**Visit note: reception bell for a hotel group**

The group runs older town hotels and wants a desk service bell that a guest taps from above when nobody is at reception. Today's bells get lost behind the leaflet trays, and staff say they sound choked. We would supply 3,000 a year.

**What they need**
- The whole gong shows above their leaflet tray, which is 50 mm high. The shelf over the desk limits total height to 140 mm.
- It stands inside the 105 mm circle printed on their desk mat.
- No more than 500 g, for their small-parcel rate.
- One clear note per tap, heard in the back office 10 m away. The note must ring on even if the finger stays on the button.
- A slow full press takes 2 N or less, for elderly guests.

**What it has to survive**
- About 100 taps a day for ten years, with nothing to charge, wind or adjust.
- Children and impatient guests: a hand leaning on it with 250 N straight down, and slaps of 150 N that land anywhere on the button and up to 15 degrees off upright. It must not tip over or bend.
- Dry indoor air, damp hands and metal polish every week. Staff take the gong off to polish it, without tools, and put it back themselves.

**Looks**
- Warm yellow metal with leaf ornament, to sit beside their lobby lamps. It is seen from all sides. Plated samples were refused because polishing wore them through.

**Money**
- Works cost of 30 euros or less, tooling included in the first year's price.

Small hardware should be standard metric, so that a local repairer can replace it. Nothing else attaches to the bell.

The designer's answer:

## What the desk asks for

Two limits fix the heights: the gong starts above 50 mm and everything ends below 140 mm. Three load cases count:

- **Lean:** 250 N straight down.
- **Slap off plumb:** 150 N at 15°, which is 39 N sideways and 145 N down.
- **Slap off centre:** 150 N at the button's edge, 10.5 mm off the axis, and tilted as well.

The finger may stay down after a tap, so whatever strikes the gong has to leave it by itself.

## Options weighed

| Choice | Taken | Alternative | Why it loses |
|---|---|---|---|
| Layout | Gong on a post over a low base | Same 37.5 mm gong, rim 10 mm off the desk | Its top is at 48 mm, behind the 50 mm tray |
| Striker | Clapper swung out to the rim | Plunger hitting the crown | The crown is clamped and hardly moves, so the note is dull |
| Drive | Rod pushes a loose arm | Pinned link | More joints, and the link ties the head to the finger |
| Return | Clapper's weight | 1 N coil spring | The press would be about 1.5 N, within the limit, but the spring is one more piece and can tire |
| Post | Flat open loop | Plain 12 mm round post | The resting head is 0.6 mm from it; the loop leaves over 4 mm |
| Gong | Cast and turned | Spun sheet | An even wall cannot thicken where it is struck |

## Reaching the rim from a button on the axis

The button moves 5 mm down. The clapper's pivot sits 7.5 mm off the bell's axis, with an 8 mm arm reaching back under the rod. The head is 26.7 mm from the pivot. At rest the shank hangs 16° off plumb, and the stroke swings it through 37°. The arm's nose stays within 0.5 mm of the rod's axis, so a flat rod foot drives it all the way.

The 16.5 mm head meets the gong about 4 mm above the rim, where the wall moves freely.

## Letting the note ring under a resting finger

The button's hub lands on the guide nut while the head is still 1.5 mm from the gong. The head flies the rest, strikes and drops back clear. In that flight it rises 1.5 mm, which needs √(2 × 9.81 × 0.0015) = 0.17 m/s at the head. Divided by the leverage of 3.7, that is about 46 mm/s at the button. A tap exceeds it; a slow push makes no sound.

## Coming back by the clapper's weight

The head weighs about 20 g and hangs 7.4 mm outside its pivot: 148 g·mm. Rod and button weigh about 11.5 g and press 7.9 mm from the pivot: 90 g·mm. The clapper wins by 1.6 to 1, and the rod's step stops it inside the guide nut. Only about 0.07 N is left over to raise the button, so the rod runs with 0.2 mm clearance on diameter.

At full stroke the head's lever is 21 mm and the arm's is 7.2 mm. The press is 0.2 N × 21 / 7.2 ≈ 0.6 N, less 0.1 N for the plunger's own weight: 0.5 N.

## A gong that is thick where it is hit

The gong is phosphor bronze, which damps a note less than leaded brass. Its wall is 1.6 mm, growing to about 3 mm in the sound bow. It is held only at the crown, between the post's 12 mm shoulder and the guide nut. A 0.5 mm chamfer under the hole clears the root of the post's threaded spigot, so the crown lies flat.

The spigot enters the nut 5 mm, and the thread is 7.4 mm deep. The nut therefore bears on the crown before its thread runs out. Undoing it by hand lifts out button and rod together and frees the gong.

## Where a hand's weight goes

With the button on its stop, the load passes through hub, nut, crown, post and base, and misses the pivot. The hub's contact ring is about 20 mm², so 250 N gives 12 MPa.

The slap off plumb is worse. On the pressed button, 39 N acts 80 mm above the foot of the post's two limbs: 3.1 N·m. The limbs are 5.5 × 6 mm with rounded edges, about 59 mm³ of section modulus together. That gives 53 MPa, or about 56 MPa with the compression. The base's cast brass yields at about 80 MPa. If the slap also lands at the button's edge, 145 N × 10.5 mm adds 1.5 N·m and the limbs reach about 80 MPa, where that brass has no margin. The bored M8 spigot, if the crown's seat gives no help, sees (145 × 10.5 + 39 × 20) / 30.5 ≈ 75 MPa. The frame is therefore cast in the high-tensile brass CC764S, which yields at about 250 MPa; it is dearer, and its colour has to match the base.

The same slap bends the 3 mm rod where it leaves the nut: (145 × 10.5 + 39 × 9) / 2.65 = 707 MPa. This rules out brass and soft steel, so the rod is hardened. At the usual 490 MPa temper C45 would still bend; at about 45 HRC it yields above 1,000 MPa. Its tip levers in the button's socket with 6 × 145 × 10.5 / (3 × 4.5²) ≈ 150 MPa at the peak. The base's brass would give there, and the button could work loose and bare the rod's tip under the next hand, so the button is cast in the frame's brass.

If the clapper's inertia takes all 150 N, its shank sees 45 N × 16.7 mm / 24.6 mm³ ≈ 31 MPa, and its arm, where it leaves the pivot, 150 N × 4 mm / 15.2 mm³ ≈ 39 MPa.

## Keeping it upright and under 500 g

A 15° slap on the middle of the button points at the desk 34 mm from the axis, inside the round foot's 45 mm radius. At the edge of the pressed button, 120 mm up, it points 42.7 mm out. That would tip a foot of 42 mm radius with 145 N × 0.7 mm ≈ 100 N·mm, against 4.4 N × 42 mm ≈ 180 N·mm from the bell's weight. Before the button reaches its stop the line lies up to 44 mm out, and the 290 N·mm there would be more than the weight holds. The round foot therefore has a radius of 45 mm, which takes in that line and still fits the mat; the wider foot costs about 15 g of brass. The ornamental corners reach 93.3 mm across.

A solid dome would add about 39 cm³, or 330 g, and break the mass limit. The base is therefore hollow, with a 3 mm wall.

## Materials and processes at 3,000 a year

Every 3,000 euros of tooling adds a euro to each bell in the first year. That favours sand casting from match plates over steel dies. The brass is solid and unplated, so weekly polish has nothing to wear through. The rod's blackening does wear, and bare C45 rusts under damp hands, so the rod has to change to a hardened stainless steel such as X46Cr13.

| Piece | Material | Process | What it asks of the shape |
|---|---|---|---|
| Base | Brass CC754S | Sand cast over a core; foot, boss and seat milled | Even wall, low ornament, draft |
| Frame (post) | Brass CC764S | Sand cast flat; ends turned and threaded, slot milled, holes drilled | One flat parting, 2° draft |
| Gong | Phosphor bronze | Sand cast near size with a chucking stub, turned all over | Opens toward the mouth |
| Guide nut | Brass C360 | Turned and knurled from bar, drilled, tapped | Tap run-out beyond the spigot |
| Rod | Steel C45 | Turned from 4 mm bright bar, tip knurled, hardened, blackened | Knurl passes a 3.2 mm bore |
| Button | Brass CC764S | Sand cast face down; hub and socket turned | Ornament on one side only |
| Clapper | Brass CC754S | Sand cast flat; pivot hole reamed, nose milled | Parting through the head's axis |

Bought parts are an ISO 4032 M5 nut, a DIN 127 B M5 spring washer and an ISO 2338 dowel pin, 2.5 × 14 mm.

## Putting it together

1. Set the clapper between the frame's lugs and press the pin through it. The pin is tight in the clapper and turns in the lugs.
2. Stand the frame on the base; fit washer and nut from below, to 1 N·m.
3. Lower the gong onto the shoulder.
4. Aside, pass the rod up through the guide nut and press on the button.
5. Drop the rod into the frame and screw the nut down by hand.

## Check against the brief

| Target | Verdict |
|---|---|
| Gong above 50 mm | Met: rim at 63 mm |
| Height up to 140 mm | Met: 127 mm |
| Inside a 105 mm circle | Met: 93.3 mm over the corners |
| Up to 500 g | Met as drawn: 460 g; 0.7 mm more wall in the cast base would use up the other 40 g, so that wall needs an upper limit, and the group must say whether packing counts |
| Press up to 2 N | Met in force: 0.5 N at full stroke, less at the start, and about 1.5 N with a return spring; missed in use, as a slow press makes no sound |
| Rings on with the finger down | Met as drawn: 1.5 mm gap; casting scatter may bring it to about 0.8 mm |
| One note, heard at 10 m | To be tested |
| 250 N lean | To be tested at the dome around its seat; contact faces and limbs see 12 MPa or less |
| 150 N slap | On paper it doesn't tip, and limbs, spigot, button socket, rod and clapper hold, at the button's edge and 15° off plumb too; dome and stud to be tested |
| 100 taps a day for ten years | Missed: dried polish can hold the button down; wear to be tested |
| Damp hands, weekly polish | Met by solid brass and bronze; missed by the rod until it is stainless |
| Gong off without tools | Met: one knurled nut, undone by hand |
| Solid yellow metal, leaf work on all sides | Met but for the rod: 5 mm of blackened steel shows under the button, and needs a brass skirt or the group's agreement; bronze and all three brasses to be colour-matched on samples |
| Standard metric hardware | Met: M5 nut and washer, 2.5 × 14 mm pin |
| 30 euros | Not costed; served by sand casting and few bought parts, but pieces and tooling must be priced before release |

**Weak spots**
- A slow push is silent. The hotel group has to say whether that will do for its elderly guests. If not, the clapper needs a trip that lets it fly at any speed of press.
- Dried polish in the guides can hold the button down against its 0.07 N return. With polish every week, the 1 N coil spring must go in after all, in a pocket in the guide nut's top so that the hub still lands; the press rises to about 1.5 N. Still to be worked out are a coil that folds into the 4.5 mm or so above the rod's stop and lasts 365,000 taps, and the narrower ring that the pocket leaves for the hub.
- The head meets the wall about 37° off square, so part of the blow is a wipe. Slaps above roughly 0.8 m/s may mark the sound bow; that is an estimate.
- The M5 stud is cast brass. At 1 N·m it carries about 1,000 N, or 70 MPa, well under the 250 MPa at which it yields. A slap at the button's edge adds 39 N × 98.5 mm + 145 N × 10.5 mm ≈ 5.4 N·m at the seat; how the stud and the 3 mm dome share it is still to be worked out. The stud has no key, so a hard twist can turn the post; a pin between collar and seat must prevent that.
- Wear on the brass nose widens the held gap, about 0.3 mm for each 0.1 mm worn.

The model that follows has no return spring, stainless rod, key for the post or trip for slow pushes. The first three hold up the release, and so do the questions about slow pushes and the steel that shows under the button.

design.py (build123d, millimetres) builds the pieces and their assembly, and ends with product, the parts list, where each made piece names the folder of its shop programs. Its other words: bodies: what moves as one, the first standing still; joins: how the copies of a body hold; joints: a tree, each at 0 in the pose drawn; holds_by: the pair that keeps a setting, or hand, or load; stops: copies that meet at the end of a range; followers: pushed along until they touch; order: each copy with the way it comes from, and how far; show: about six seconds of the product at work; yearly: how many are made in a year; spec: the ratings, loads, sizes and flows of such a product.

FILE: design.py
"""Brass pedestal service bell with a gravity-return clapper."""
from math import asin, cos, degrees, hypot, pi, radians, sin, sqrt, tan

from build123d import *


DRAFT = 2
FOOTED = (Align.CENTER, Align.CENTER, Align.MIN)
HANGING = (Align.CENTER, Align.CENTER, Align.MAX)

# Base: a dome on a round foot, crossed by a square
BASE_R, SQUARE_HALF = 45, 33  # the foot takes in the line of a slap at the button's edge
DOME_R, DOME_TOP, DOME_FOOT = 48, 21, 35
SEAT_R, SEAT_FOOT, SEAT_Z = 7.5, 9, 21.5
RIM_W, RIM_H, RIM_SIDE = 1.5, 2.8, 2.1
RING_IN, RING_R, RING_H = 34.5, 37.3, 6.2
CORNER_SLOPE, PANEL_DRAFT = 0.25, 1.5
RELIEF, PANEL_FLOOR, PILLOW_H = 1.2, 0.2, 0.9
RIB_D, RIB_STEP, RIBS = 1.1, 2.5, 31  # ribs of one side's border, and degrees between them
BASE_WALL, FOOT_W, FOOT_STEP = 3, 3, (36, 2.6)  # hollow underside
BOSS_R, BOSS_Z, BOSS_FILLET = 7, 16.5, 2  # seat of the lock washer
STUD_HOLE = 5.5
# Corner panel in plan, one half: inner tip, a point on the hollow side, end of that side
PANEL_OUT = (16.3, (23.5, 18.2), (SQUARE_HALF, 16))
PANEL_IN = (18.6, (24, 20), (30, 19.4))
PILLOW = (20.6, (24.5, 21.5), (28.5, 21.1))
# Leaf work of one side in plan: spine, half width, height, where it is fullest (0 for an even band)
# The front and back carry the same leaves as the sides
MIDDLE_LEAF = ([(32, 0), (9.5, 0)], 2.3, 1.5, 2.2)
PAIRED_LEAVES = [
    ([(30, 1.7), (21, 3.2), (13.5, 5.6)], 2.1, 1.4, 2.2),  # side leaf of the fan
    ([(32, 1.5), (29.3, 4.3), (27.6, 9)], 1.6, 1.2, 2),  # sepal at the fan's root
    ([(30.4, 9.2), (26.5, 12.4), (21.3, 12.6)], 1.5, 1.1, 1),  # leaf inside the scroll
    ([(33.4, 3), (31.8, 10.5), (28.3, 14.6), (24, 15.8), (19.8, 14.2), (18, 10.6), (19.6, 7.9), (22.6, 7.7), (24.6, 9.8)], 1.1, 1.3, 0),  # scroll
    ([(6.4, 5.2), (17.4, 16.2)], 0.7, 0.8, 0),  # half of the double rib on the diagonal
]
SCROLL_EYE, SCROLL_EYE_R, SCROLL_EYE_H = (22.2, 9.7), 1.7, 1.2
STAR = [([(21, 21), (28.3, 28.3)], 1.3, 1.7, 1), ([(28.2, 21.6), (24.9, 24.9), (21.6, 28.2)], 1.3, 1.5, 1)]
LEAF_ROOT = 2.5  # half depth of a leaf's oval section

# Gong
CROWN_Z, CROWN_R, GONG_H = 100.5, 9.25, 37.5
NECK_LEAN, GONG_EDGE = 5, 0.3
GONG_ARCS = [(28, 15), (14, 49), (210, -4), (12, -48), (60, -10)]  # radius and turn, from crown to rim
BOW_ARCS = [*GONG_ARCS[:3], (7.6, -45)]  # inside, the skirt thickens to a sound bow that flares toward the rim
GONG_WALL, CROWN_T, GONG_HOLE = 1.6, 2.5, 8.2
GONG_MOUTH = 0.5  # chamfer under the hole: it clears the spigot's root radius, so the crown lies flat on the shoulder

# Frame: z from the underside of its collar
COLLAR_R, COLLAR_WAIST, COLLAR_H, COLLAR_CURVE = 8, 2, 15, 22
FRAME_T, FRAME_EDGE, FOOT_HALF = 6, 1.2, 6
LIMB_W, WINDOW_HALF, WINDOW_BOTTOM, WINDOW_TOP = 5.5, 4.5, 15.5, 52  # open loop
LOOP_BOTTOM, LOOP_TOP = 8, 68
LUG_GAP, LUG_R, LUG_HOLE, LUG_FLARE, SLOT_TOP = 7, 3.5, 2.6, 10, 66  # the slot between the lugs, and degrees of their gussets
SHOULDER_D, COLUMN_FOOT, COLUMN_CONE = 12, 62, 5
SHOULDER_Z = CROWN_Z - CROWN_T - SEAT_Z
STUD_D, STUD_PITCH, STUD_L = 5, 0.8, 13  # M5
SPIGOT_D, SPIGOT_PITCH, SPIGOT_L = 8, 0.75, 7.5  # M8 x 0.75
THREAD_CHAMFER, RUN_OUT = 0.6, 1.5

# Guide nut
NUT_H, KNURL_D, KNURL_H, KNURL_TEETH, KNURL_DEPTH, KNURL_SLANT = 15.5, 15, 4.5, 56, 0.3, 12
LIP_R, NUT_EDGE, WAIST_CURVE = 3.9, 0.5, 11
WAIST_TOP, WAIST_FOOT, BELLY_FOOT = (3.6, 13.9), (4.9, 7.8), (5.3, 4.8)  # r and z
NUT_THREAD_L, NUT_DRILL_L = 7.4, 8.6  # the rod's step stops against the floor of this hole
NUT_DRILL = SPIGOT_D - SPIGOT_PITCH

# Button: z from the face of its hub
BUTTON_R, BUTTON_UNDER, BUTTON_EDGE, BUTTON_FIELD, BUTTON_H = 10.5, 2.9, 4, 5.2, 6
SCALLOPS, SCALLOP_R = 24, 1.3
BUTTON_RING_R, BUTTON_RING_W, BUTTON_RING_H, BUTTON_BOSS_R = 6.2, 1.6, 0.6, 4.4
HUB_D, HUB_H, HUB_FILLET = 6.5, 2, 0.8
SOCKET_D, SOCKET_L, SOCKET_MOUTH = 2.95, 4.5, 0.2  # the rod's knurled tip is pressed home on its flat floor

# Rod: a stem in the nut, and a thicker shank in the frame; it turns freely, so a twist on the button loads nothing
STROKE, ROD_D = 5, 3
SHANK_D, ROD_PLAY, ROD_EDGE = 4, 0.2, 0.3

# Clapper: origin at the pivot, shank along -z
PIVOT_X, PIVOT_Z, PIVOT_HOLE = 7.5, 79, 2.48  # well above the sound bow, so that the head rebounds from it
CLAPPER_L, HEAD_R, TIP_R, NECK_R, CHEEK_ANGLE = 26.7, 8.25, 3.5, 2.5, 45  # bud-shaped head
BARREL_R, BARREL_L = 3, LUG_GAP - 0.3
WEB_T, WEB_R, WEB_TIP, WEB_FILLET = 4.5, 3.5, 1.8, 2  # flat shank, tapering from the pivot into the head
ARM_L, ARM_W, ARM_ROOT, NOSE_R = 8, 4.5, 6, 2.5  # the rod stands on the milled nose of this arm
REST_LEAN, ARM_RISE, STRIKE = 16, 11, 40.7  # degrees: shank off plumb, nose above level, swing to the gong

# Bought: M5 nut to ISO 4032, spring washer to DIN 127 B and dowel pin to ISO 2338
NUT_AF, NUT_T = 8, 4.7
WASHER_OD, WASHER_W, WASHER_T = 9.2, 1.8, 1.2
PIN_D, PIN_L, PIN_EDGE = 2.5, 14, 0.25

# Where the works stand at rest
HUB_Z = CROWN_Z + NUT_H + STROKE
ROD_Z = PIVOT_Z + ARM_L * sin(radians(ARM_RISE)) + NOSE_R
ROD_L = HUB_Z + SOCKET_L - ROD_Z
POINT_SLOPE = tan(radians(20))  # of a 140 degree drill
STEP_Z = CROWN_Z + NUT_DRILL_L + POINT_SLOPE * (NUT_DRILL - SHANK_D) / 2 - ROD_Z
TIP_Z = -CLAPPER_L - sqrt(HEAD_R**2 - TIP_R**2)
NOSE = Vector(-ARM_L, 0).rotate(Axis.Z, -ARM_RISE - REST_LEAN)  # x and z on the clapper
SWING = ARM_RISE + degrees(asin(STROKE / ARM_L - sin(radians(ARM_RISE))))


def ground(r):
    """Height of the base under its ornament: the dome, then the slope of the corners."""
    return DOME_TOP - DOME_R + sqrt(DOME_R**2 - min(r, DOME_FOOT) ** 2) - CORNER_SLOPE * max(r - DOME_FOOT, 0)


def ground_body(lift):
    """All that lies under the ground, raised by lift."""
    edge, foot = 1.5 * SQUARE_HALF, (DOME_FOOT, ground(DOME_FOOT) + lift)
    with BuildPart() as body:
        with BuildSketch(Plane.XZ):
            with BuildLine():
                RadiusArc((0, DOME_TOP + lift), foot, DOME_R)
                Polyline(foot, (edge, ground(edge) + lift), (edge, 0), (0, 0), (0, DOME_TOP + lift))
            make_face()
        revolve(axis=Axis.Z)
    return body.part


def panel(outline, lift, mode=Mode.INTERSECT):
    """A corner outline drawn up with draft: what of it lies under the raised ground, or with SUBTRACT over it."""
    tip, hollow, end = outline
    with BuildPart() as prism:
        with BuildSketch():
            with BuildLine():
                ThreePointArc((tip, tip), hollow, end)
                Polyline(end, (end[0], end[0]), end[::-1])
                ThreePointArc(end[::-1], hollow[::-1], (tip, tip))
            make_face()
        extrude(amount=DOME_TOP, dir=(0, 0, 1), taper=PANEL_DRAFT if mode == Mode.INTERSECT else -PANEL_DRAFT)
        add(ground_body(lift), mode=mode)
    return prism.part


def leaf(points, half_width, height, belly):
    """A rounded leaf or band that lies on the ground and sinks into it at both ends."""
    spine, steps = Edge.make_spline([Vector(p) for p in points]), 10 + 2 * len(points)
    with BuildPart() as body:
        for step in range(steps + 1):
            t = (1 - cos(pi * step / steps)) / 2
            swell = 0.1 + 0.9 * abs(sin(pi * t ** (belly or 1))) ** (0.5 if belly else 0.25)
            top = ground((spine @ t).length) + height * (1.25 * swell - 0.25)
            with BuildSketch(Plane(spine @ t + (0, 0, top - LEAF_ROOT), x_dir=(0, 0, -1), z_dir=spine % t)):
                Ellipse(LEAF_ROOT, half_width * swell)
        loft()
    return body.part


def base_hollow(boss_z):
    """The room under the dome, with the washer's boss at that height."""
    with BuildPart() as room:
        with BuildSketch(Plane.XZ) as section:
            with Locations((0, DOME_TOP - DOME_R)):
                Circle(DOME_R - BASE_WALL)
            Rectangle(BASE_R, SEAT_Z, align=Align.MIN, mode=Mode.INTERSECT)
            Polygon((0, 0), (BASE_R - FOOT_W, 0), FOOT_STEP, (0, DOME_TOP / 2), align=None)
            Polygon((0, boss_z), (BOSS_R + boss_z - BOSS_Z, boss_z), (BOSS_R + SEAT_Z - BOSS_Z, SEAT_Z), (0, SEAT_Z), align=None, mode=Mode.SUBTRACT)
            fillet(section.vertices().sort_by(Axis.Y)[-1], BOSS_FILLET)
        revolve(axis=Axis.Z)
    return room.part


def make_base():
    cove_top, cove_foot = Vector(RING_R + 0.1, RING_H - 1), Vector(BASE_R - RIM_W - 0.1, RIM_H - 0.5)
    cove = Vector(cove_foot.X - cove_top.X, 0, cove_foot.Y - cove_top.Y)
    with BuildPart() as rib:
        with Locations(Plane((cove_top.X, 0, cove_top.Y - 0.1) + cove / 2, z_dir=cove)):
            Cylinder(RIB_D / 2, cove.length + 1.2)
    paired = [leaf(*sizes) for sizes in PAIRED_LEAVES]
    paired.append(Pos(*SCROLL_EYE, ground(hypot(*SCROLL_EYE)) + SCROLL_EYE_H - SCROLL_EYE_R) * Sphere(SCROLL_EYE_R))
    leaves = [leaf(*MIDDLE_LEAF), *paired, *(piece.mirror(Plane.XZ) for piece in paired), *(leaf(*sizes) for sizes in STAR)]
    with BuildPart() as base:
        with BuildSketch(Plane.XZ):
            with BuildLine():
                seat, foot = (SEAT_FOOT, ground(SEAT_FOOT)), (RING_IN, ground(RING_IN))
                Polyline((BASE_R - 0.1, RIM_SIDE), (BASE_R, 0), (0, 0), (0, SEAT_Z), (SEAT_R, SEAT_Z), seat)
                RadiusArc(seat, foot, DOME_R)
                Polyline(foot, (RING_R, RING_H), cove_top, cove_foot)
                ThreePointArc(cove_foot, (BASE_R - RIM_W / 2, RIM_H), (BASE_R - 0.1, RIM_SIDE))
            make_face()
        revolve(axis=Axis.Z)
        with PolarLocations(0, 4):
            with PolarLocations(0, RIBS, -RIB_STEP * (RIBS - 1) / 2, RIB_STEP * RIBS):
                add(rib.part)
            add(panel(PANEL_OUT, RELIEF))
            add(panel(PANEL_IN, PANEL_FLOOR, Mode.SUBTRACT), mode=Mode.SUBTRACT)
            add([panel(PILLOW, PILLOW_H), *leaves])
        split(bisect_by=Plane.XY)
        add(base_hollow(BOSS_Z), mode=Mode.SUBTRACT)
        Cylinder(STUD_HOLE / 2, SEAT_Z, align=FOOTED, mode=Mode.SUBTRACT)
    return base.part


def gong_form(arcs, inset, top, bottom):
    """Half section of all that lies within a curve of the gong, less inset, between two heights."""
    way = Vector(0, -1).rotate(Axis.Z, NECK_LEAN)
    at = Vector(CROWN_R, 0) + inset * way.rotate(Axis.Z, -90)
    with BuildSketch() as form:
        with BuildLine():
            Polyline((0, GONG_H), at - way * GONG_H / 4, at)
            for radius, turn in arcs:
                arc = JernArc(at, way, radius + (inset if turn > 0 else -inset), turn)
                at, way = arc @ 1, arc % 1
            Polyline(at, at + way * GONG_H / 2, (0, -2 * GONG_H), (0, GONG_H))
        make_face()
        with Locations((0, bottom)):
            Rectangle(2 * GONG_H, top - bottom, align=Align.MIN, mode=Mode.INTERSECT)
    return form.sketch


def gong_section():
    """The gong's wall, with the edges of rim and crown broken."""
    with BuildSketch() as wall:
        add(gong_form(GONG_ARCS, 0, 0, -GONG_H))
        add(gong_form(BOW_ARCS, GONG_WALL, -CROWN_T, -GONG_H), mode=Mode.SUBTRACT)
        levels = wall.vertices().group_by(Axis.Y)
        fillet([*levels[0], levels[-1].sort_by(Axis.X)[-1]], GONG_EDGE)
    return wall.sketch


def make_gong():
    """Origin at the top of the crown."""
    with BuildPart() as gong:
        with BuildSketch(Plane.XZ):
            add(gong_section())
        revolve(axis=Axis.Z)
        with Locations(Location((0, 0, -CROWN_T), (180, 0, 0))):
            CounterSinkHole(GONG_HOLE / 2, GONG_HOLE / 2 + GONG_MOUTH, counter_sink_angle=90)
    return gong.part


def frame_loop():
    """The flat open loop, with its foot."""
    with BuildPart() as loop:
        with BuildSketch(Plane.YZ) as outline:
            with Locations((0, COLLAR_WAIST)):
                Rectangle(2 * FOOT_HALF, WINDOW_BOTTOM, align=FOOTED[1:])
            with Locations((0, (LOOP_BOTTOM + LOOP_TOP) / 2)):
                SlotOverall(LOOP_TOP - LOOP_BOTTOM, 2 * (WINDOW_HALF + LIMB_W), rotation=90)
            fillet(outline.vertices().group_by(Axis.Y)[1], FOOT_HALF)
            with Locations((0, (WINDOW_BOTTOM + WINDOW_TOP) / 2)):
                SlotOverall(WINDOW_TOP - WINDOW_BOTTOM, 2 * WINDOW_HALF, rotation=90, mode=Mode.SUBTRACT)
        extrude(amount=FRAME_T / 2, taper=DRAFT)
        fillet([edge for edge in loop.faces().sort_by(Axis.X)[-1].edges() if edge.center().Z > COLLAR_WAIST + 0.5], FRAME_EDGE)
        mirror(about=Plane.YZ)
    return loop.part


def frame_casting():
    """The frame without its threaded ends, slot and holes."""
    flare, pivot = radians(LUG_FLARE), PIVOT_Z - SEAT_Z
    with BuildPart() as lugs:
        with BuildSketch(Plane.XZ):
            with Locations((PIVOT_X, pivot)):
                Circle(LUG_R)
            with Locations((0, pivot)):
                Trapezoid(2 * (LUG_R / cos(flare) + PIVOT_X * tan(flare)), PIVOT_X + LUG_R * sin(flare), 90 - LUG_FLARE, rotation=-90, align=FOOTED[1:])
        extrude(amount=PIN_L / 2 + PIN_EDGE, both=True)
        draft(lugs.faces().filter_by(Plane.XZ), Plane.YZ, DRAFT)
    with BuildPart() as frame:
        add([frame_loop(), lugs.part])
        with BuildSketch(Plane.XZ):
            with BuildLine():  # collar
                RadiusArc((SEAT_R, 0), (COLLAR_R, COLLAR_WAIST), -COLLAR_R / 2)
                RadiusArc((COLLAR_R, COLLAR_WAIST), (FRAME_T / 4, COLLAR_H), -COLLAR_CURVE)
                Polyline((FRAME_T / 4, COLLAR_H), (0, COLLAR_H), (0, 0), (SEAT_R, 0))
            make_face()
            Polygon((0, COLUMN_FOOT), (FRAME_T / 4, COLUMN_FOOT), (SHOULDER_D / 2, COLUMN_FOOT + COLUMN_CONE),
                    (SHOULDER_D / 2, SHOULDER_Z), (0, SHOULDER_Z), align=None)  # column
        revolve(axis=Axis.Z)
    return frame.part


def make_frame():
    with BuildPart() as frame:
        add(frame_casting())
        Cylinder(STUD_D / 2, STUD_L, align=HANGING)
        with Locations((0, 0, SHOULDER_Z)):
            Cylinder(SPIGOT_D / 2, SPIGOT_L, align=FOOTED)
        ends = frame.edges().group_by(Axis.Z)
        chamfer(ends[0] + ends[-1], THREAD_CHAMFER)
        with BuildSketch(Plane.YZ):
            SlotCenterPoint((0, WINDOW_TOP), (0, SLOT_TOP - LUG_GAP / 2), LUG_GAP)
        extrude(amount=PIVOT_X + 2 * LUG_R, both=True, mode=Mode.SUBTRACT)
        with Locations((0, 0, WINDOW_TOP)):
            Cylinder((SHANK_D + ROD_PLAY) / 2, SHOULDER_Z, align=FOOTED, mode=Mode.SUBTRACT)
        with Locations((PIVOT_X, 0, PIVOT_Z - SEAT_Z)):
            Cylinder(LUG_HOLE / 2, 2 * PIN_L, rotation=(90, 0, 0), mode=Mode.SUBTRACT)
    return frame.part


def nut_line():
    """The guide nut's outline in r and z, from its top face down to its seat."""
    band = KNURL_D / 2
    with BuildLine() as line:
        lip = RadiusArc((LIP_R - NUT_EDGE, NUT_H), (LIP_R, NUT_H - NUT_EDGE), NUT_EDGE)
        TangentArc(lip @ 1, WAIST_TOP, tangent=lip % 1)
        waist = RadiusArc(WAIST_TOP, WAIST_FOOT, -WAIST_CURVE)
        TangentArc(WAIST_FOOT, BELLY_FOOT, tangent=waist % 1)
        Polyline(BELLY_FOOT, (band - NUT_EDGE, KNURL_H), (band, KNURL_H - NUT_EDGE), (band, NUT_EDGE), (band - NUT_EDGE, 0))
    return line.wire()


def make_guide_nut():
    outline, groove = nut_line(), sqrt(2) * KNURL_DEPTH
    with BuildPart() as nut:
        with BuildSketch(Plane.XZ):
            with BuildLine():
                add(outline)
                Polyline(outline @ 1, (0, 0), (0, NUT_H), outline @ 0)
            make_face()
        revolve(axis=Axis.Z)
        with PolarLocations(KNURL_D / 2, KNURL_TEETH), Locations((0, 0, KNURL_H / 2)):  # slanted knurl
            Box(groove, groove, KNURL_H, rotation=(-KNURL_SLANT, 0, 45), mode=Mode.SUBTRACT)
        Cylinder(SPIGOT_D / 2, NUT_THREAD_L, align=FOOTED, mode=Mode.SUBTRACT)
        Cylinder(NUT_DRILL / 2, NUT_DRILL_L, align=FOOTED, mode=Mode.SUBTRACT)
        with Locations((0, 0, NUT_DRILL_L)):
            Cone(NUT_DRILL / 2, 0, POINT_SLOPE * NUT_DRILL / 2, align=FOOTED, mode=Mode.SUBTRACT)
        Cylinder((ROD_D + ROD_PLAY) / 2, NUT_H, align=FOOTED, mode=Mode.SUBTRACT)
    return nut.part


def button_line():
    """The button's turned underside in r and z, from the hub's face out to the rim."""
    with BuildLine() as line:
        Polyline((HUB_D / 2 - 0.2, 0), (HUB_D / 2, 0.2), (HUB_D / 2, HUB_H), (BUTTON_R, BUTTON_UNDER))
        fillet(line.vertices().sort_by(Axis.Y)[-2], HUB_FILLET)
    return line.wire()


def button_blank():
    """The button before it is drilled."""
    ring_in, ring_out = BUTTON_RING_R - BUTTON_RING_W / 2, BUTTON_RING_R + BUTTON_RING_W / 2
    with BuildPart() as scallop:
        with Locations((0, 0, BUTTON_UNDER + 0.1)):
            Cone(SCALLOP_R, SCALLOP_R - 0.1, BUTTON_FIELD - BUTTON_UNDER - 0.2, align=FOOTED)
        fillet(scallop.edges().sort_by(Axis.Z)[-1], SCALLOP_R - 0.2)
    with BuildPart() as button:
        with BuildSketch(Plane.XZ):
            with BuildLine():
                Polyline((0, BUTTON_H), (0, 0), (HUB_D / 2 - 0.2, 0))
                add(button_line())
                Polyline((BUTTON_R, BUTTON_UNDER), (BUTTON_R - 0.2, BUTTON_EDGE), (ring_out, BUTTON_FIELD))
                SagittaArc((ring_out, BUTTON_FIELD), (ring_in, BUTTON_FIELD), -BUTTON_RING_H)
                Line((ring_in, BUTTON_FIELD), (BUTTON_BOSS_R, BUTTON_FIELD))
                TangentArc((0, BUTTON_H), (BUTTON_BOSS_R, BUTTON_FIELD), tangent=(1, 0))
            make_face()
        revolve(axis=Axis.Z)
        with PolarLocations(BUTTON_R - SCALLOP_R - 0.1, SCALLOPS):
            add(scallop.part)
    return button.part


def make_button():
    with BuildPart() as button:
        add(button_blank())
        Cylinder(SOCKET_D / 2, SOCKET_L, align=FOOTED, mode=Mode.SUBTRACT)
        chamfer(button.edges().group_by(Axis.Z)[0].sort_by(SortBy.RADIUS)[0], SOCKET_MOUTH)
    return button.part

def make_rod():
    """Origin at its foot."""
    with BuildPart() as rod:
        Cylinder(SHANK_D / 2, STEP_Z, align=FOOTED)
        with Locations((0, 0, STEP_Z)):
            Cone(SHANK_D / 2, 0, POINT_SLOPE * SHANK_D / 2, align=FOOTED)
        Cylinder(ROD_D / 2, ROD_L, align=FOOTED)
        ends = rod.edges().group_by(Axis.Z)
        chamfer(ends[0] + ends[-1], ROD_EDGE)
    return rod.part

def clapper_casting(barrel_l):
    """The clapper before it is drilled and its nose is milled."""
    cheek, root = Vector(0, -CLAPPER_L) + Vector(HEAD_R, 0).rotate(Axis.Z, CHEEK_ANGLE), Vector(0, -ARM_ROOT)
    with BuildPart() as half:
        with BuildSketch(Plane.XZ) as web:
            with BuildLine():
                Polyline((WEB_R, 0), (WEB_TIP, -CLAPPER_L), (-WEB_TIP, -CLAPPER_L), (-WEB_R, 0))
                ThreePointArc((-WEB_R, 0), (0, WEB_R), (WEB_R, 0))
            make_face()
            SlotCenterPoint((NOSE + root) / 2, NOSE, ARM_W)
            fillet(web.vertices().sort_by_distance((-WEB_R, -WEB_R))[:2], WEB_FILLET)  # both roots of the arm
        extrude(amount=WEB_T / 2, taper=DRAFT)
        with BuildSketch(Plane.XZ):
            Circle(BARREL_R)
        extrude(amount=barrel_l / 2, taper=DRAFT)
    with BuildPart() as clapper:
        with BuildSketch(Plane.XZ):
            with BuildLine():
                head = RadiusArc((TIP_R, TIP_Z), cheek, -HEAD_R)
                neck = JernArc(cheek, head % 1, (cheek.X - NECK_R) / (1 - cos(radians(CHEEK_ANGLE))), -CHEEK_ANGLE)
                Polyline(neck @ 1, (0, 0), (0, TIP_Z), (TIP_R, TIP_Z))
            make_face()
        revolve(axis=Axis.Z)
        add([half.part, half.part.mirror(Plane.XZ)])
    return clapper.part


def make_clapper():
    with BuildPart() as clapper:
        add(clapper_casting(BARREL_L))
        with Locations((NOSE.X, 0, NOSE.Y)):
            Cylinder(NOSE_R, WEB_T, rotation=(90, 0, 0))
        Cylinder(PIVOT_HOLE / 2, BARREL_L, rotation=(90, 0, 0), mode=Mode.SUBTRACT)
    return clapper.part


def make_pivot_pin():
    with BuildPart() as pin:
        Cylinder(PIN_D / 2, PIN_L, align=FOOTED)
        chamfer(pin.edges().filter_by(GeomType.CIRCLE), PIN_EDGE)
    return pin.part


def make_lock_washer():
    with BuildPart() as washer:
        Cylinder(WASHER_OD / 2, WASHER_T, align=FOOTED)
        Cylinder(WASHER_OD / 2 - WASHER_W, WASHER_T, align=FOOTED, mode=Mode.SUBTRACT)
        with Locations(Location((WASHER_OD / 2, 0, WASHER_T / 2), (30, 0, 0))):
            Box(WASHER_OD / 2, 0.3, 4 * WASHER_T, mode=Mode.SUBTRACT)
    return washer.part


def make_base_nut():
    with BuildPart() as nut:
        with BuildSketch():
            RegularPolygon(NUT_AF / 2, 6, major_radius=False)
            Circle(STUD_D / 2, mode=Mode.SUBTRACT)
        extrude(amount=NUT_T)
    return nut.part


if __name__ == "__main__":
    assembly = Compound(children=[
        Location((0, 0, 0)) * make_base(),  # Base-1
        Location((0, 0, SEAT_Z)) * make_frame(),  # Frame-1
        Location((0, 0, BOSS_Z - WASHER_T)) * make_lock_washer(),  # Lock washer-1
        Location((0, 0, BOSS_Z - WASHER_T - NUT_T)) * make_base_nut(),  # Base nut-1
        Location((0, 0, CROWN_Z)) * make_gong(),  # Gong-1
        Location((0, 0, CROWN_Z)) * make_guide_nut(),  # Guide nut-1
        Location((0, 0, ROD_Z)) * make_rod(),  # Rod-1
        Location((0, 0, HUB_Z)) * make_button(),  # Button-1
        Location((PIVOT_X, 0, PIVOT_Z), (0, -REST_LEAN, 0)) * make_clapper(),  # Clapper-1
        Location((PIVOT_X, PIN_L / 2, PIVOT_Z), (90, 0, 0)) * make_pivot_pin(),  # Pivot pin-1
    ])

product = {
    "name": "Brass pedestal service bell",
    "yearly": 3000,
    "pieces": {
        "Base": {"folder": "base", "material": "brass CC754S", "finish": "brass"},
        "Frame": {"folder": "frame", "material": "brass CC764S", "finish": "brass", "threads": [
            {"male": True, "d": STUD_D, "pitch": STUD_PITCH, "from": [0, 0, -STUD_L], "to": [0, 0, -RUN_OUT]},
            {"male": True, "d": SPIGOT_D, "pitch": SPIGOT_PITCH, "from": [0, 0, SHOULDER_Z + RUN_OUT], "to": [0, 0, SHOULDER_Z + SPIGOT_L]}]},
        "Gong": {"folder": "gong", "material": "phosphor bronze", "finish": "#b39b74 bronze"},
        "Guide nut": {"folder": "guide_nut", "material": "brass C360", "finish": "brass", "threads": [
            {"male": False, "d": SPIGOT_D, "pitch": SPIGOT_PITCH, "from": [0, 0, 0], "to": [0, 0, NUT_THREAD_L]}]},
        "Rod": {"folder": "rod", "material": "steel C45", "finish": "blackened steel"},
        "Button": {"folder": "button", "material": "brass CC764S", "finish": "brass"},
        "Clapper": {"folder": "clapper", "material": "brass CC754S", "finish": "brass"},
        "Pivot pin": {"bought": f"ISO2338 {PIN_D}x{PIN_L}"},
        "Lock washer": {"bought": "spring lock washer M5, DIN 127 B, 5.1 x 9.2 x 1.2", "material": "zinc steel", "finish": "zinc steel", "grams": 0.36},
        "Base nut": {"bought": "ISO4032 M5"},
    },
    "bodies": {"stand": ["Base-1"], "plunger": ["Rod-1", "Button-1"], "clapper": ["Clapper-1", "Pivot pin-1"]},
    "joins": [["Pivot pin-1", "Clapper-1", "press"], ["Button-1", "Rod-1", "press"]],
    "joints": [
        {"name": "press", "type": "slide", "on": "stand", "moves": "plunger", "at": [0, 0, HUB_Z], "axis": [0, 0, -1], "range": [0, STROKE], "holds_by": "hand"},  # the clapper's weight returns it
        {"name": "swing", "type": "hinge", "on": "stand", "moves": "clapper", "at": [PIVOT_X, 0, PIVOT_Z], "axis": [0, -1, 0], "range": [0, STRIKE]},
    ],
    "followers": [{"joint": "swing", "between": ["Clapper-1", "Rod-1"], "toward": -1}],
    "stops": [
        {"joint": "press", "at": 0, "between": ["Rod-1", "Guide nut-1"]},
        {"joint": "press", "at": STROKE, "between": ["Button-1", "Guide nut-1"]},
        {"joint": "swing", "at": STRIKE, "between": ["Clapper-1", "Gong-1"]},
    ],
    "order": [
        {"put": ["Frame-1"]},
        {"put": ["Clapper-1"], "from": [1, 0, 0], "travel": 25},
        {"put": ["Pivot pin-1"], "from": [0, -1, 0], "travel": 20},
        {"put": ["Base-1"], "from": [0, 0, -1], "travel": 20},
        {"put": ["Lock washer-1"], "from": [0, 0, -1], "travel": 20},
        {"put": ["Base nut-1"], "from": [0, 0, -1], "travel": 20},
        {"put": ["Gong-1"], "from": [0, 0, 1], "travel": 50},
        {"group": "top", "steps": [
            {"put": ["Guide nut-1"]},
            {"put": ["Rod-1"], "from": [0, 0, -1], "travel": 30},
            {"put": ["Button-1"], "from": [0, 0, 1], "travel": 10}]},
        {"put": ["@top"], "from": [0, 0, 1], "travel": 30},
    ],
    "show": [{"move": {"press": STROKE}, "seconds": 1.2}, {"move": {"press": 0}, "seconds": 0.9}] + 3 * [
        {"move": {"press": STROKE}, "seconds": 0.1},
        {"move": {"swing": STRIKE}, "seconds": 0.1},
        {"move": {"swing": SWING}, "seconds": 0.1},
        {"move": {"press": 0, "swing": 0}, "seconds": 1}],
    "spec": {"size": [2 * BASE_R, 2 * BASE_R, 127], "grams": 460,
             "work": [{"drive": "press", "by": "finger", "out": "swing", "travel": SWING}],
             "loads": [{"joint": "press", "newtons": 150},  # a hard slap, against the clapper's inertia
                       {"on": "Guide nut-1", "newtons": 250, "way": [0, 0, -1]},  # a hand's weight with the button on its stop
                       {"on": "Guide nut-1", "newtons": 150, "way": [0.26, 0, -0.97]}]},  # a slap that lands 15 degrees off plumb
}
